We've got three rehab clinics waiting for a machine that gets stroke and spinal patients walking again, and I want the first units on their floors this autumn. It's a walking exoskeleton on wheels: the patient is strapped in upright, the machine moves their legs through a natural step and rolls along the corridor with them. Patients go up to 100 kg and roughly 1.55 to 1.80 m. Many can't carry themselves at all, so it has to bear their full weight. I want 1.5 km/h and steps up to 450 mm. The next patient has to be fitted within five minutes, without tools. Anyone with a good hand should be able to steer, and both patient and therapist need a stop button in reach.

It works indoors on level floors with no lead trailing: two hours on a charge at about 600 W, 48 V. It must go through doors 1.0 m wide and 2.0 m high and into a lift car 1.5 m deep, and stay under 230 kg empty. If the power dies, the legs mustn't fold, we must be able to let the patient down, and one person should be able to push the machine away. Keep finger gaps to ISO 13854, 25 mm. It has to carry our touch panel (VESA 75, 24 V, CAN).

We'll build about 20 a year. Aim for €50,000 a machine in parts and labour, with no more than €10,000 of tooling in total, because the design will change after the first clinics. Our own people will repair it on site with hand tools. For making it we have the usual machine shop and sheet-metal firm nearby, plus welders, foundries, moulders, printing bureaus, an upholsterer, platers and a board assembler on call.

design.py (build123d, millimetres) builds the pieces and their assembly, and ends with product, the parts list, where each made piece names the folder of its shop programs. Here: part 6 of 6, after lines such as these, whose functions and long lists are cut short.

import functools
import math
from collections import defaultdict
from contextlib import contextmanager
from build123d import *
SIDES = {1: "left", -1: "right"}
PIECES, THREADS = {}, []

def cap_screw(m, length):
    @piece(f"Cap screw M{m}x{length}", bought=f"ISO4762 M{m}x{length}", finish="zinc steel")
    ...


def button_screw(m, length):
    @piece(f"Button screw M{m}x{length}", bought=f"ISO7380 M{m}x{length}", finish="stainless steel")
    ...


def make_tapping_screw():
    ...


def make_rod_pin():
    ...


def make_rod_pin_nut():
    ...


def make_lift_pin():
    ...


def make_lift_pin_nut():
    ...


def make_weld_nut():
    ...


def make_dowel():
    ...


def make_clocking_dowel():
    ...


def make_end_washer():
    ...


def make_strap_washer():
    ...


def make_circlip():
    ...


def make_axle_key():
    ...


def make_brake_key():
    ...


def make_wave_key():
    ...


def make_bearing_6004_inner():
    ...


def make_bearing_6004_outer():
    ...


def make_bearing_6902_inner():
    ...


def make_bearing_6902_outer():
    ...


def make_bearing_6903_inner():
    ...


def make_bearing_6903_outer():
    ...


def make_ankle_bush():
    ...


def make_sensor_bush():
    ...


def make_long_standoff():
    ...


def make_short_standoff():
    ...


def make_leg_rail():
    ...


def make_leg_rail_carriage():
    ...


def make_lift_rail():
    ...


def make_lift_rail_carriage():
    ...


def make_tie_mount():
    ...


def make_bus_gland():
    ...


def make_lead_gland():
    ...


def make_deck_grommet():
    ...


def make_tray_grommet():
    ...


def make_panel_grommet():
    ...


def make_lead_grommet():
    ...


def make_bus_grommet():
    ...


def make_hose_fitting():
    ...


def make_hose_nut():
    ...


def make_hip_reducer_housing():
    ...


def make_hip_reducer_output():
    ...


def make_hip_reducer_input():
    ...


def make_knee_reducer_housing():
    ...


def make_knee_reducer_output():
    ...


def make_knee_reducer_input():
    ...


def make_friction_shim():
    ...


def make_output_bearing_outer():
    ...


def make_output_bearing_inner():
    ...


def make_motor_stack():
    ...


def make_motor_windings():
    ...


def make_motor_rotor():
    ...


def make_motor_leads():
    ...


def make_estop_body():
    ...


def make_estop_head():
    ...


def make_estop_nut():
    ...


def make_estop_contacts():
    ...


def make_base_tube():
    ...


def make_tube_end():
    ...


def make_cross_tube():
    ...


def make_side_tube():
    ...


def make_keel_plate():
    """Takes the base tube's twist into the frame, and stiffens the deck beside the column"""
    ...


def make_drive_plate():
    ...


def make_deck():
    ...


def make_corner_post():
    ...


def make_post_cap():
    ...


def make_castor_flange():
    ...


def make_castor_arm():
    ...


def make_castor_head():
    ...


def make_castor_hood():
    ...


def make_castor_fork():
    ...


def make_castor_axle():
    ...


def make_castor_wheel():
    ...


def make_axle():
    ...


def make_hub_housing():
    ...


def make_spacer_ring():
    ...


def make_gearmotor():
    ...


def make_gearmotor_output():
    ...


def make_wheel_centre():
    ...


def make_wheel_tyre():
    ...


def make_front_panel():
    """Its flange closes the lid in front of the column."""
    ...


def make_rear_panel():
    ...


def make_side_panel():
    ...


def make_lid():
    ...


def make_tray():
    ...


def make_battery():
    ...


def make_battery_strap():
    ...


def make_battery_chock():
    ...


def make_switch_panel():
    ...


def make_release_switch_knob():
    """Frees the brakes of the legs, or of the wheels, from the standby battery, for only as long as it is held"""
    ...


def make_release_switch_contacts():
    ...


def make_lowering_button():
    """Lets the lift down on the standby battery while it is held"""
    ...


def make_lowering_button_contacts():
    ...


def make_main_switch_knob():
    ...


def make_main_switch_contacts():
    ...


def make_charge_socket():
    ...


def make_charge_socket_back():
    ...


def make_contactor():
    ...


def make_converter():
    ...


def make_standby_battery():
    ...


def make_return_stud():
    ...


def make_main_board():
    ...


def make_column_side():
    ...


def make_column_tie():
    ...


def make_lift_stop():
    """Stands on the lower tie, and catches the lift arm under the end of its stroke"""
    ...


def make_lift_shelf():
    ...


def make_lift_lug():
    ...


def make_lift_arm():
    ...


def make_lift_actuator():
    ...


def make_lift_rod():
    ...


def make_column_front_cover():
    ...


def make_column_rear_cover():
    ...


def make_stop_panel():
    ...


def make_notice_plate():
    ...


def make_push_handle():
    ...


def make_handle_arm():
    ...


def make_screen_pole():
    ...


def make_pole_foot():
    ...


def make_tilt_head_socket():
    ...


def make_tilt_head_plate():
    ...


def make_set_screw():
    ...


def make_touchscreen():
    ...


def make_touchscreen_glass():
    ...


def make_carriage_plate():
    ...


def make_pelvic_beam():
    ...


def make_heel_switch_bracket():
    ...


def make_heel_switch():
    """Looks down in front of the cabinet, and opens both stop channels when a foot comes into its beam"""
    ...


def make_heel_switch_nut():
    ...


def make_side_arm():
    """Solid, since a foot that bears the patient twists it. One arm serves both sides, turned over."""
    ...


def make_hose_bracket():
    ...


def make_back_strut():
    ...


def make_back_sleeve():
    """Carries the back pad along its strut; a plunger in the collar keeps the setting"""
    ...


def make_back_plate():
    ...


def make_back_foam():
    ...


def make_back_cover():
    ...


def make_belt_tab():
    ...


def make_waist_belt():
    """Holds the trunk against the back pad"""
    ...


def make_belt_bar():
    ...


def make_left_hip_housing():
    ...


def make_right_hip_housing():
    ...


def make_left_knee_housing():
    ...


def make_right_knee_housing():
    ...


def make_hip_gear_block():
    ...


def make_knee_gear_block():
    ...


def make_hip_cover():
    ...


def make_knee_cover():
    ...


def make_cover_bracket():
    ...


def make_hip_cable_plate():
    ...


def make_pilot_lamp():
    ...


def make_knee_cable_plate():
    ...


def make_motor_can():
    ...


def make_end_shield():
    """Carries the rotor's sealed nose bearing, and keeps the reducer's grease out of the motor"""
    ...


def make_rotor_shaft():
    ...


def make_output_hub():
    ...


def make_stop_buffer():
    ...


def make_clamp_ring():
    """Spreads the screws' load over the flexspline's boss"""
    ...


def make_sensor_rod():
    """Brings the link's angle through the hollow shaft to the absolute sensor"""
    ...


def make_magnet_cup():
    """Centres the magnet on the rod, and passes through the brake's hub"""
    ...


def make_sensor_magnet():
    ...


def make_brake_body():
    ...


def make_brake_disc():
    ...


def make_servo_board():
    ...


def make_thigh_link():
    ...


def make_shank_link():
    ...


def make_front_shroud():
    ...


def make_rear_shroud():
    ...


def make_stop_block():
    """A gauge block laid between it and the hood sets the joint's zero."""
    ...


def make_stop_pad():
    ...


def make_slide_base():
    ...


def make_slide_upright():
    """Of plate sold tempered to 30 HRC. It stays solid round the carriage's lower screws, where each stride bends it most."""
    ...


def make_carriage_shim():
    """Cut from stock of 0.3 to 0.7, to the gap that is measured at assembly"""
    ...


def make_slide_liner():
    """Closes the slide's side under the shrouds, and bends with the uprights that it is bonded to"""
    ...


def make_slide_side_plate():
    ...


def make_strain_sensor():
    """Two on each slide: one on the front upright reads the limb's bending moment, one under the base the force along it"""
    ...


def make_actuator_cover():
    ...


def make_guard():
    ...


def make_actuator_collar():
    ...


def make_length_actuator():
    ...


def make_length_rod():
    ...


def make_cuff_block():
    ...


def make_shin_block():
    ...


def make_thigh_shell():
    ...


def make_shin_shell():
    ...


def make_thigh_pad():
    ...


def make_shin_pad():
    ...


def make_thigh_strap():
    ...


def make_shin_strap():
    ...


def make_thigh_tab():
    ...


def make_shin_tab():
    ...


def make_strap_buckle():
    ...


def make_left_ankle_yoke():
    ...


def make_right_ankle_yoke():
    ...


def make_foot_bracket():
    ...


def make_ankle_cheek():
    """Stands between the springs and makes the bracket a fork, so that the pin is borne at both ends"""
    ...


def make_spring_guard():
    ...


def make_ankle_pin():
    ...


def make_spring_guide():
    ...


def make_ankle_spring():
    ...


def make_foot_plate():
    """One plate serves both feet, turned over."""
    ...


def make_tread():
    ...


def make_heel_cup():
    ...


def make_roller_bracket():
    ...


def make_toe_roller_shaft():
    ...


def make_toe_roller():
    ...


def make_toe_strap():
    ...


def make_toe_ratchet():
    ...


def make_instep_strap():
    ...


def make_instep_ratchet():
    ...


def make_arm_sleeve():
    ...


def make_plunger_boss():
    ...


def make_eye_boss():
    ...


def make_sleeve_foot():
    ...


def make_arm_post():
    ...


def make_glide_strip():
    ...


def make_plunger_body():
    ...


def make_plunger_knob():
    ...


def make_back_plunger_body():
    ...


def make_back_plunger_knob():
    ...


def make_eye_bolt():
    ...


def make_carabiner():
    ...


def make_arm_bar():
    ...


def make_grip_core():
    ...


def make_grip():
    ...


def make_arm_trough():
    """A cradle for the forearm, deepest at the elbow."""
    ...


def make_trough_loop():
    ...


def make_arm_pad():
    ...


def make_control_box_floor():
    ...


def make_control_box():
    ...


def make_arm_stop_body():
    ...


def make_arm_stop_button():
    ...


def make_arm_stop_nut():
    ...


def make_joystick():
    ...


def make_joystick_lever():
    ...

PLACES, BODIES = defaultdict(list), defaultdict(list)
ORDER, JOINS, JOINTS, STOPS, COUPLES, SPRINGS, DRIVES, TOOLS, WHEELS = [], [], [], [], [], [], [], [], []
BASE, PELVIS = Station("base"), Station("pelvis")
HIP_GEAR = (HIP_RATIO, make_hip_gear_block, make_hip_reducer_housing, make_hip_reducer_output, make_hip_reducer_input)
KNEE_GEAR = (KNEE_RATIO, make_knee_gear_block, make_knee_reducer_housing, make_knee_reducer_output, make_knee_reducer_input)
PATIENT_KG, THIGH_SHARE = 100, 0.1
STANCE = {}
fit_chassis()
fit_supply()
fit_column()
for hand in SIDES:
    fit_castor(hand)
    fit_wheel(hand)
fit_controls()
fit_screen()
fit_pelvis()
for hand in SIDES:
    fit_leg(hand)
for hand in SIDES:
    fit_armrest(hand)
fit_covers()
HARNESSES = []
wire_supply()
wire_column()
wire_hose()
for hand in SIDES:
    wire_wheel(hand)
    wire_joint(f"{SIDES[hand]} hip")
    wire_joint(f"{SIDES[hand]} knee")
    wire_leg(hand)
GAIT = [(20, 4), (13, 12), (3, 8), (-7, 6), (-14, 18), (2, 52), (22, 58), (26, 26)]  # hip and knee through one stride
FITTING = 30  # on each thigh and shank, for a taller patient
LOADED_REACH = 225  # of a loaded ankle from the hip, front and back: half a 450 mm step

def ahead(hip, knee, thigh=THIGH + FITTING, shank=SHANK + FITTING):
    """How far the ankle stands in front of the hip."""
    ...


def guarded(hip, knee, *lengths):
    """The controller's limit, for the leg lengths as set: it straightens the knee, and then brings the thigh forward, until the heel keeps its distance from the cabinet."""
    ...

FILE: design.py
def borne(hip, knee, *lengths):
    """The controller's limit for a foot that bears the patient: it turns the thigh until the ankle is near enough to the hip."""
    while abs(ahead(hip, knee, *lengths)) > LOADED_REACH:
        hip -= math.copysign(0.5, ahead(hip, knee, *lengths))
    return hip, knee


STRIDE = round(2 * (ahead(*borne(*GAIT[0])) - ahead(*borne(*GAIT[4]))))  # the base goes as far as the stance foot moves back


def gait(k):
    """The pose k eighths of a stride on; the left leg runs half a stride apart from the right."""
    pose = {"roll": STRIDE * k / len(GAIT)}
    for side, phase in (("right", 1), ("left", 5)):
        eighth = (k + phase - 1) % len(GAIT)  # the foot is loaded from 0 to 4
        for name, angle in zip((f"{side} hip", f"{side} knee"), (borne if eighth <= 4 else guarded)(*GAIT[eighth])):
            pose[name] = round(angle - STANCE[name], 1)
    return pose


def tree(body):
    """The joints from that body outward."""
    return [each for joint in JOINTS if joint["on"] == body for each in (joint, *tree(joint["moves"]))]


if __name__ == "__main__":
    assembly = Compound(children=[
        *[at * make_tapping_screw() for at in PLACES["Tapping screw"]],  # Tapping screw
        *[at * make_rod_pin() for at in PLACES["Rod pin"]],  # Rod pin
        *[at * make_rod_pin_nut() for at in PLACES["Rod pin nut"]],  # Rod pin nut
        *[at * make_lift_pin() for at in PLACES["Lift pin"]],  # Lift pin
        *[at * make_lift_pin_nut() for at in PLACES["Lift pin nut"]],  # Lift pin nut
        *[at * make_weld_nut() for at in PLACES["Weld nut"]],  # Weld nut
        *[at * make_dowel() for at in PLACES["Dowel"]],  # Dowel
        *[at * make_clocking_dowel() for at in PLACES["Clocking dowel"]],  # Clocking dowel
        *[at * make_end_washer() for at in PLACES["End washer"]],  # End washer
        *[at * make_strap_washer() for at in PLACES["Strap washer"]],  # Strap washer
        *[at * make_circlip() for at in PLACES["Circlip"]],  # Circlip
        *[at * make_axle_key() for at in PLACES["Axle key"]],  # Axle key
        *[at * make_brake_key() for at in PLACES["Brake key"]],  # Brake key
        *[at * make_wave_key() for at in PLACES["Wave key"]],  # Wave key
        *[at * make_bearing_6004_inner() for at in PLACES["Bearing 6004 inner"]],  # Bearing 6004 inner
        *[at * make_bearing_6004_outer() for at in PLACES["Bearing 6004 outer"]],  # Bearing 6004 outer

        *[at * make_bearing_6902_inner() for at in PLACES["Bearing 6902 inner"]],  # Bearing 6902 inner
        *[at * make_bearing_6902_outer() for at in PLACES["Bearing 6902 outer"]],  # Bearing 6902 outer
        *[at * make_bearing_6903_inner() for at in PLACES["Bearing 6903 inner"]],  # Bearing 6903 inner
        *[at * make_bearing_6903_outer() for at in PLACES["Bearing 6903 outer"]],  # Bearing 6903 outer
        *[at * make_ankle_bush() for at in PLACES["Ankle bush"]],  # Ankle bush
        *[at * make_sensor_bush() for at in PLACES["Sensor bush"]],  # Sensor bush
        *[at * make_long_standoff() for at in PLACES["Long standoff"]],  # Long standoff
        *[at * make_short_standoff() for at in PLACES["Short standoff"]],  # Short standoff
        *[at * make_leg_rail() for at in PLACES["Leg rail"]],  # Leg rail
        *[at * make_leg_rail_carriage() for at in PLACES["Leg rail carriage"]],  # Leg rail carriage
        *[at * make_lift_rail() for at in PLACES["Lift rail"]],  # Lift rail
        *[at * make_lift_rail_carriage() for at in PLACES["Lift rail carriage"]],  # Lift rail carriage
        *[at * make_tie_mount() for at in PLACES["Tie mount"]],  # Tie mount
        *[at * make_bus_gland() for at in PLACES["Bus gland"]],  # Bus gland
        *[at * make_lead_gland() for at in PLACES["Lead gland"]],  # Lead gland
        *[at * make_deck_grommet() for at in PLACES["Deck grommet"]],  # Deck grommet
        PLACES["Tray grommet"][0] * make_tray_grommet(),  # Tray grommet-1
        PLACES["Panel grommet"][0] * make_panel_grommet(),  # Panel grommet-1
        *[at * make_lead_grommet() for at in PLACES["Lead grommet"]],  # Lead grommet
        *[at * make_bus_grommet() for at in PLACES["Bus grommet"]],  # Bus grommet
        *[at * make_hose_fitting() for at in PLACES["Hose fitting"]],  # Hose fitting
        *[at * make_hose_nut() for at in PLACES["Hose nut"]],  # Hose nut
        *[at * make_hip_reducer_housing() for at in PLACES["Hip reducer housing"]],  # Hip reducer housing
        *[at * make_hip_reducer_output() for at in PLACES["Hip reducer output"]],  # Hip reducer output
        *[at * make_hip_reducer_input() for at in PLACES["Hip reducer input"]],  # Hip reducer input
        *[at * make_knee_reducer_housing() for at in PLACES["Knee reducer housing"]],  # Knee reducer housing
        *[at * make_knee_reducer_output() for at in PLACES["Knee reducer output"]],  # Knee reducer output
        *[at * make_knee_reducer_input() for at in PLACES["Knee reducer input"]],  # Knee reducer input
        *[at * make_friction_shim() for at in PLACES["Friction shim"]],  # Friction shim
        *[at * make_output_bearing_outer() for at in PLACES["Output bearing outer"]],  # Output bearing outer
        *[at * make_output_bearing_inner() for at in PLACES["Output bearing inner"]],  # Output bearing inner
        *[at * make_motor_stack() for at in PLACES["Motor stator"]],  # Motor stator
        *[at * make_motor_windings() for at in PLACES["Motor windings"]],  # Motor windings
        *[at * make_motor_rotor() for at in PLACES["Motor rotor"]],  # Motor rotor
        *[at * make_motor_leads() for at in PLACES["Motor leads"]],  # Motor leads
        *[at * make_estop_body() for at in PLACES["Stop button body"]],  # Stop button body
        *[at * make_estop_head() for at in PLACES["Stop button"]],  # Stop button
        *[at * make_estop_nut() for at in PLACES["Stop button nut"]],  # Stop button nut
        *[at * make_estop_contacts() for at in PLACES["Stop button contacts"]],  # Stop button contacts
        PLACES["Base tube"][0] * make_base_tube(),  # Base tube-1
        *[at * make_tube_end() for at in PLACES["Tube end"]],  # Tube end
        *[at * make_cross_tube() for at in PLACES["Cross tube"]],  # Cross tube
        *[at * make_side_tube() for at in PLACES["Side tube"]],  # Side tube
        *[at * make_keel_plate() for at in PLACES["Keel plate"]],  # Keel plate
        *[at * make_drive_plate() for at in PLACES["Drive plate"]],  # Drive plate
        PLACES["Deck"][0] * make_deck(),  # Deck-1
        *[at * make_corner_post() for at in PLACES["Corner post"]],  # Corner post
        *[at * make_post_cap() for at in PLACES["Post cap"]],  # Post cap
        *[at * make_castor_flange() for at in PLACES["Castor flange"]],  # Castor flange
        *[at * make_castor_arm() for at in PLACES["Castor arm"]],  # Castor arm
        *[at * make_castor_head() for at in PLACES["Castor head"]],  # Castor head
        *[at * make_castor_hood() for at in PLACES["Castor hood"]],  # Castor hood
        *[at * make_castor_fork() for at in PLACES["Castor fork"]],  # Castor fork
        *[at * make_castor_axle() for at in PLACES["Castor axle"]],  # Castor axle
        *[at * make_castor_wheel() for at in PLACES["Castor wheel"]],  # Castor wheel
        *[at * make_axle() for at in PLACES["Axle"]],  # Axle
        *[at * make_hub_housing() for at in PLACES["Hub housing"]],  # Hub housing
        *[at * make_spacer_ring() for at in PLACES["Spacer ring"]],  # Spacer ring
        *[at * make_gearmotor() for at in PLACES["Gearmotor"]],  # Gearmotor
        *[at * make_gearmotor_output() for at in PLACES["Gearmotor output"]],  # Gearmotor output
        *[at * make_wheel_centre() for at in PLACES["Wheel centre"]],  # Wheel centre
        *[at * make_wheel_tyre() for at in PLACES["Wheel tyre"]],  # Wheel tyre
        PLACES["Front panel"][0] * make_front_panel(),  # Front panel-1
        PLACES["Rear panel"][0] * make_rear_panel(),  # Rear panel-1
        *[at * make_side_panel() for at in PLACES["Side panel"]],  # Side panel
        PLACES["Lid"][0] * make_lid(),  # Lid-1
        PLACES["Tray"][0] * make_tray(),  # Tray-1
        PLACES["Battery"][0] * make_battery(),  # Battery-1
        *[at * make_battery_strap() for at in PLACES["Battery strap"]],  # Battery strap
        *[at * make_battery_chock() for at in PLACES["Battery chock"]],  # Battery chock
        PLACES["Switch panel"][0] * make_switch_panel(),  # Switch panel-1
        PLACES["Release switch knob"][0] * make_release_switch_knob(),  # Release switch knob-1
        PLACES["Release switch contacts"][0] * make_release_switch_contacts(),  # Release switch contacts-1
        PLACES["Lowering button"][0] * make_lowering_button(),  # Lowering button-1
        PLACES["Lowering button contacts"][0] * make_lowering_button_contacts(),  # Lowering button contacts-1
        PLACES["Main switch knob"][0] * make_main_switch_knob(),  # Main switch knob-1
        PLACES["Main switch contacts"][0] * make_main_switch_contacts(),  # Main switch contacts-1
        PLACES["Charge socket"][0] * make_charge_socket(),  # Charge socket-1
        PLACES["Charge socket back"][0] * make_charge_socket_back(),  # Charge socket back-1
        *[at * make_contactor() for at in PLACES["Contactor"]],  # Contactor
        PLACES["Converter"][0] * make_converter(),  # Converter-1
        PLACES["Standby battery"][0] * make_standby_battery(),  # Standby battery-1
        PLACES["Return stud"][0] * make_return_stud(),  # Return stud-1
        PLACES["Main board"][0] * make_main_board(),  # Main board-1
        *[at * make_column_side() for at in PLACES["Column side"]],  # Column side
        *[at * make_column_tie() for at in PLACES["Column tie"]],  # Column tie
        PLACES["Lift stop"][0] * make_lift_stop(),  # Lift stop-1
        PLACES["Lift shelf"][0] * make_lift_shelf(),  # Lift shelf-1
        PLACES["Lift lug"][0] * make_lift_lug(),  # Lift lug-1
        PLACES["Lift arm"][0] * make_lift_arm(),  # Lift arm-1
        PLACES["Lift actuator"][0] * make_lift_actuator(),  # Lift actuator-1
        PLACES["Lift rod"][0] * make_lift_rod(),  # Lift rod-1
        PLACES["Column front cover"][0] * make_column_front_cover(),  # Column front cover-1
        PLACES["Column rear cover"][0] * make_column_rear_cover(),  # Column rear cover-1
        PLACES["Stop panel"][0] * make_stop_panel(),  # Stop panel-1
        PLACES["Notice plate"][0] * make_notice_plate(),  # Notice plate-1
        PLACES["Push handle"][0] * make_push_handle(),  # Push handle-1
        *[at * make_handle_arm() for at in PLACES["Handle arm"]],  # Handle arm
        PLACES["Screen pole"][0] * make_screen_pole(),  # Screen pole-1
        PLACES["Pole foot"][0] * make_pole_foot(),  # Pole foot-1
        PLACES["Tilt head socket"][0] * make_tilt_head_socket(),  # Tilt head socket-1
        PLACES["Tilt head plate"][0] * make_tilt_head_plate(),  # Tilt head plate-1
        PLACES["Set screw"][0] * make_set_screw(),  # Set screw-1
        PLACES["Touchscreen"][0] * make_touchscreen(),  # Touchscreen-1
        PLACES["Touchscreen glass"][0] * make_touchscreen_glass(),  # Touchscreen glass-1
        PLACES["Carriage plate"][0] * make_carriage_plate(),  # Carriage plate-1
        PLACES["Pelvic beam"][0] * make_pelvic_beam(),  # Pelvic beam-1
        *[at * make_heel_switch_bracket() for at in PLACES["Heel switch bracket"]],  # Heel switch bracket
        *[at * make_heel_switch() for at in PLACES["Heel switch"]],  # Heel switch
        *[at * make_heel_switch_nut() for at in PLACES["Heel switch nut"]],  # Heel switch nut
        *[at * make_side_arm() for at in PLACES["Side arm"]],  # Side arm
        PLACES["Hose bracket"][0] * make_hose_bracket(),  # Hose bracket-1
        *[at * make_back_strut() for at in PLACES["Back strut"]],  # Back strut
        *[at * make_back_sleeve() for at in PLACES["Back sleeve"]],  # Back sleeve
        PLACES["Back plate"][0] * make_back_plate(),  # Back plate-1
        PLACES["Back foam"][0] * make_back_foam(),  # Back foam-1
        PLACES["Back cover"][0] * make_back_cover(),  # Back cover-1
        PLACES["Belt tab"][0] * make_belt_tab(),  # Belt tab-1
        PLACES["Waist belt"][0] * make_waist_belt(),  # Waist belt-1
        PLACES["Belt bar"][0] * make_belt_bar(),  # Belt bar-1
        PLACES["Left hip housing"][0] * make_left_hip_housing(),  # Left hip housing-1
        PLACES["Right hip housing"][0] * make_right_hip_housing(),  # Right hip housing-1
        PLACES["Left knee housing"][0] * make_left_knee_housing(),  # Left knee housing-1
        PLACES["Right knee housing"][0] * make_right_knee_housing(),  # Right knee housing-1
        *[at * make_hip_gear_block() for at in PLACES["Hip gear block"]],  # Hip gear block
        *[at * make_knee_gear_block() for at in PLACES["Knee gear block"]],  # Knee gear block
        *[at * make_hip_cover() for at in PLACES["Hip cover"]],  # Hip cover
        *[at * make_knee_cover() for at in PLACES["Knee cover"]],  # Knee cover
        *[at * make_cover_bracket() for at in PLACES["Cover bracket"]],  # Cover bracket
        *[at * make_hip_cable_plate() for at in PLACES["Hip cable plate"]],  # Hip cable plate
        *[at * make_pilot_lamp() for at in PLACES["Pilot lamp"]],  # Pilot lamp
        *[at * make_knee_cable_plate() for at in PLACES["Knee cable plate"]],  # Knee cable plate
        *[at * make_motor_can() for at in PLACES["Motor can"]],  # Motor can
        *[at * make_end_shield() for at in PLACES["End shield"]],  # End shield
        *[at * make_rotor_shaft() for at in PLACES["Rotor shaft"]],  # Rotor shaft
        *[at * make_output_hub() for at in PLACES["Output hub"]],  # Output hub
        *[at * make_stop_buffer() for at in PLACES["Stop buffer"]],  # Stop buffer
        *[at * make_clamp_ring() for at in PLACES["Clamp ring"]],  # Clamp ring
        *[at * make_sensor_rod() for at in PLACES["Sensor rod"]],  # Sensor rod
        *[at * make_magnet_cup() for at in PLACES["Magnet cup"]],  # Magnet cup
        *[at * make_sensor_magnet() for at in PLACES["Sensor magnet"]],  # Sensor magnet
        *[at * make_brake_body() for at in PLACES["Brake body"]],  # Brake body
        *[at * make_brake_disc() for at in PLACES["Brake disc"]],  # Brake disc
        *[at * make_servo_board() for at in PLACES["Servo board"]],  # Servo board
        *[at * make_thigh_link() for at in PLACES["Thigh link"]],  # Thigh link
        *[at * make_shank_link() for at in PLACES["Shank link"]],  # Shank link
        *[at * make_front_shroud() for at in PLACES["Front shroud"]],  # Front shroud
        *[at * make_rear_shroud() for at in PLACES["Rear shroud"]],  # Rear shroud
        *[at * make_stop_block() for at in PLACES["Stop block"]],  # Stop block
        *[at * make_stop_pad() for at in PLACES["Stop pad"]],  # Stop pad
        *[at * make_slide_base() for at in PLACES["Slide base"]],  # Slide base
        *[at * make_slide_upright() for at in PLACES["Slide upright"]],  # Slide upright
        *[at * make_carriage_shim() for at in PLACES["Carriage shim"]],  # Carriage shim
        *[at * make_slide_liner() for at in PLACES["Slide liner"]],  # Slide liner
        *[at * make_slide_side_plate() for at in PLACES["Slide side plate"]],  # Slide side plate
        *[at * make_strain_sensor() for at in PLACES["Strain sensor"]],  # Strain sensor
        *[at * make_actuator_cover() for at in PLACES["Actuator cover"]],  # Actuator cover
        *[at * make_guard() for at in PLACES["Guard"]],  # Guard
        *[at * make_actuator_collar() for at in PLACES["Actuator collar"]],  # Actuator collar
        *[at * make_length_actuator() for at in PLACES["Length actuator"]],  # Length actuator
        *[at * make_length_rod() for at in PLACES["Length rod"]],  # Length rod
        *[at * make_cuff_block() for at in PLACES["Cuff block"]],  # Cuff block
        *[at * make_shin_block() for at in PLACES["Shin block"]],  # Shin block
        *[at * make_thigh_shell() for at in PLACES["Thigh shell"]],  # Thigh shell
        *[at * make_shin_shell() for at in PLACES["Shin shell"]],  # Shin shell
        *[at * make_thigh_pad() for at in PLACES["Thigh pad"]],  # Thigh pad
        *[at * make_shin_pad() for at in PLACES["Shin pad"]],  # Shin pad
        *[at * make_thigh_strap() for at in PLACES["Thigh strap"]],  # Thigh strap
        *[at * make_shin_strap() for at in PLACES["Shin strap"]],  # Shin strap
        *[at * make_thigh_tab() for at in PLACES["Thigh tab"]],  # Thigh tab
        *[at * make_shin_tab() for at in PLACES["Shin tab"]],  # Shin tab
        *[at * make_strap_buckle() for at in PLACES["Strap buckle"]],  # Strap buckle
        PLACES["Left ankle yoke"][0] * make_left_ankle_yoke(),  # Left ankle yoke-1
        PLACES["Right ankle yoke"][0] * make_right_ankle_yoke(),  # Right ankle yoke-1
        *[at * make_foot_bracket() for at in PLACES["Foot bracket"]],  # Foot bracket
        *[at * make_ankle_cheek() for at in PLACES["Ankle cheek"]],  # Ankle cheek
        *[at * make_spring_guard() for at in PLACES["Spring guard"]],  # Spring guard
        *[at * make_ankle_pin() for at in PLACES["Ankle pin"]],  # Ankle pin
        *[at * make_spring_guide() for at in PLACES["Spring guide"]],  # Spring guide
        *[at * make_ankle_spring() for at in PLACES["Ankle spring"]],  # Ankle spring
        *[at * make_foot_plate() for at in PLACES["Foot plate"]],  # Foot plate
        *[at * make_tread() for at in PLACES["Tread"]],  # Tread
        *[at * make_heel_cup() for at in PLACES["Heel cup"]],  # Heel cup
        *[at * make_roller_bracket() for at in PLACES["Roller bracket"]],  # Roller bracket
        *[at * make_toe_roller_shaft() for at in PLACES["Toe roller shaft"]],  # Toe roller shaft
        *[at * make_toe_roller() for at in PLACES["Toe roller"]],  # Toe roller
        *[at * make_toe_strap() for at in PLACES["Toe strap"]],  # Toe strap
        *[at * make_toe_ratchet() for at in PLACES["Toe ratchet"]],  # Toe ratchet
        *[at * make_instep_strap() for at in PLACES["Instep strap"]],  # Instep strap
        *[at * make_instep_ratchet() for at in PLACES["Instep ratchet"]],  # Instep ratchet
        *[at * make_arm_sleeve() for at in PLACES["Arm sleeve"]],  # Arm sleeve
        *[at * make_plunger_boss() for at in PLACES["Plunger boss"]],  # Plunger boss
        *[at * make_eye_boss() for at in PLACES["Eye boss"]],  # Eye boss
        *[at * make_sleeve_foot() for at in PLACES["Sleeve foot"]],  # Sleeve foot
        *[at * make_arm_post() for at in PLACES["Arm post"]],  # Arm post
        *[at * make_glide_strip() for at in PLACES["Glide strip"]],  # Glide strip
        *[at * make_plunger_body() for at in PLACES["Plunger body"]],  # Plunger body
        *[at * make_plunger_knob() for at in PLACES["Plunger knob"]],  # Plunger knob
        *[at * make_back_plunger_body() for at in PLACES["Back plunger body"]],  # Back plunger body
        *[at * make_back_plunger_knob() for at in PLACES["Back plunger knob"]],  # Back plunger knob
        *[at * make_eye_bolt() for at in PLACES["Eye bolt"]],  # Eye bolt
        *[at * make_carabiner() for at in PLACES["Carabiner"]],  # Carabiner
        *[at * make_arm_bar() for at in PLACES["Arm bar"]],  # Arm bar
        *[at * make_grip_core() for at in PLACES["Grip core"]],  # Grip core
        *[at * make_grip() for at in PLACES["Grip"]],  # Grip
        *[at * make_arm_trough() for at in PLACES["Arm trough"]],  # Arm trough
        *[at * make_trough_loop() for at in PLACES["Trough loop"]],  # Trough loop
        *[at * make_arm_pad() for at in PLACES["Arm pad"]],  # Arm pad
        *[at * make_control_box_floor() for at in PLACES["Control box floor"]],  # Control box floor
        *[at * make_control_box() for at in PLACES["Control box"]],  # Control box
        *[at * make_arm_stop_body() for at in PLACES["Arm stop body"]],  # Arm stop body
        *[at * make_arm_stop_button() for at in PLACES["Arm stop button"]],  # Arm stop button
        *[at * make_arm_stop_nut() for at in PLACES["Arm stop nut"]],  # Arm stop nut
        *[at * make_joystick() for at in PLACES["Joystick"]],  # Joystick
        *[at * make_joystick_lever() for at in PLACES["Joystick lever"]],  # Joystick lever
        *[at * button_screw(3, 6)() for at in PLACES["Button screw M3x6"]],  # Button screw M3x6
        *[at * button_screw(4, 8)() for at in PLACES["Button screw M4x8"]],  # Button screw M4x8
        *[at * button_screw(4, 12)() for at in PLACES["Button screw M4x12"]],  # Button screw M4x12
        *[at * button_screw(5, 10)() for at in PLACES["Button screw M5x10"]],  # Button screw M5x10
        *[at * button_screw(5, 12)() for at in PLACES["Button screw M5x12"]],  # Button screw M5x12
        *[at * button_screw(5, 20)() for at in PLACES["Button screw M5x20"]],  # Button screw M5x20
        *[at * button_screw(6, 12)() for at in PLACES["Button screw M6x12"]],  # Button screw M6x12
        *[at * button_screw(6, 20)() for at in PLACES["Button screw M6x20"]],  # Button screw M6x20
        *[at * button_screw(6, 25)() for at in PLACES["Button screw M6x25"]],  # Button screw M6x25
        *[at * button_screw(8, 16)() for at in PLACES["Button screw M8x16"]],  # Button screw M8x16
        *[at * button_screw(8, 20)() for at in PLACES["Button screw M8x20"]],  # Button screw M8x20
        *[at * cap_screw(4, 45)() for at in PLACES["Cap screw M4x45"]],  # Cap screw M4x45
        *[at * cap_screw(5, 12)() for at in PLACES["Cap screw M5x12"]],  # Cap screw M5x12
        *[at * cap_screw(5, 16)() for at in PLACES["Cap screw M5x16"]],  # Cap screw M5x16
        *[at * cap_screw(5, 20)() for at in PLACES["Cap screw M5x20"]],  # Cap screw M5x20
        *[at * cap_screw(5, 35)() for at in PLACES["Cap screw M5x35"]],  # Cap screw M5x35
        *[at * cap_screw(5, 65)() for at in PLACES["Cap screw M5x65"]],  # Cap screw M5x65
        *[at * cap_screw(6, 20)() for at in PLACES["Cap screw M6x20"]],  # Cap screw M6x20
        *[at * cap_screw(6, 25)() for at in PLACES["Cap screw M6x25"]],  # Cap screw M6x25
        *[at * cap_screw(6, 30)() for at in PLACES["Cap screw M6x30"]],  # Cap screw M6x30
        *[at * cap_screw(8, 8)() for at in PLACES["Cap screw M8x8"]],  # Cap screw M8x8
        *[at * cap_screw(8, 16)() for at in PLACES["Cap screw M8x16"]],  # Cap screw M8x16
        *[at * cap_screw(8, 20)() for at in PLACES["Cap screw M8x20"]],  # Cap screw M8x20
        *[at * cap_screw(8, 30)() for at in PLACES["Cap screw M8x30"]],  # Cap screw M8x30
        *[at * cap_screw(8, 40)() for at in PLACES["Cap screw M8x40"]],  # Cap screw M8x40
        *[at * cap_screw(10, 30)() for at in PLACES["Cap screw M10x30"]],  # Cap screw M10x30
        *[at * cap_screw(10, 45)() for at in PLACES["Cap screw M10x45"]],  # Cap screw M10x45
    ])

    product = {
        "name": "Overground gait training exoskeleton on a driven base",
        "yearly": 20,
        "pieces": PIECES,
        "bodies": BODIES,
        "joins": JOINS,
        "joints": tree("base"),
        "stops": STOPS,
        "couples": COUPLES,
        "springs": SPRINGS,
        "drives": DRIVES,
        "tools": TOOLS,
        "rolls": {"along": [0, -1, 0], "wheels": WHEELS},
        "carries": [{"on": ["Foot plate-1", "Foot plate-2"], "newtons": 10 * PATIENT_KG}],
        "harnesses": HARNESSES,
        "order": ORDER,
        "show": [{"move": {"lift": 2 * FITTING + 10, **{f"{side} {limb} length": FITTING for side in SIDES.values() for limb in ("thigh", "shank")}}, "seconds": 1.2},
                 *[{"move": gait(k), "seconds": 0.4, "steady": True} for k in range(1, 13)]],
        "spec": {"grams": 175000, "volts": 48, "watts": 600, "run_hours": 2},
    }
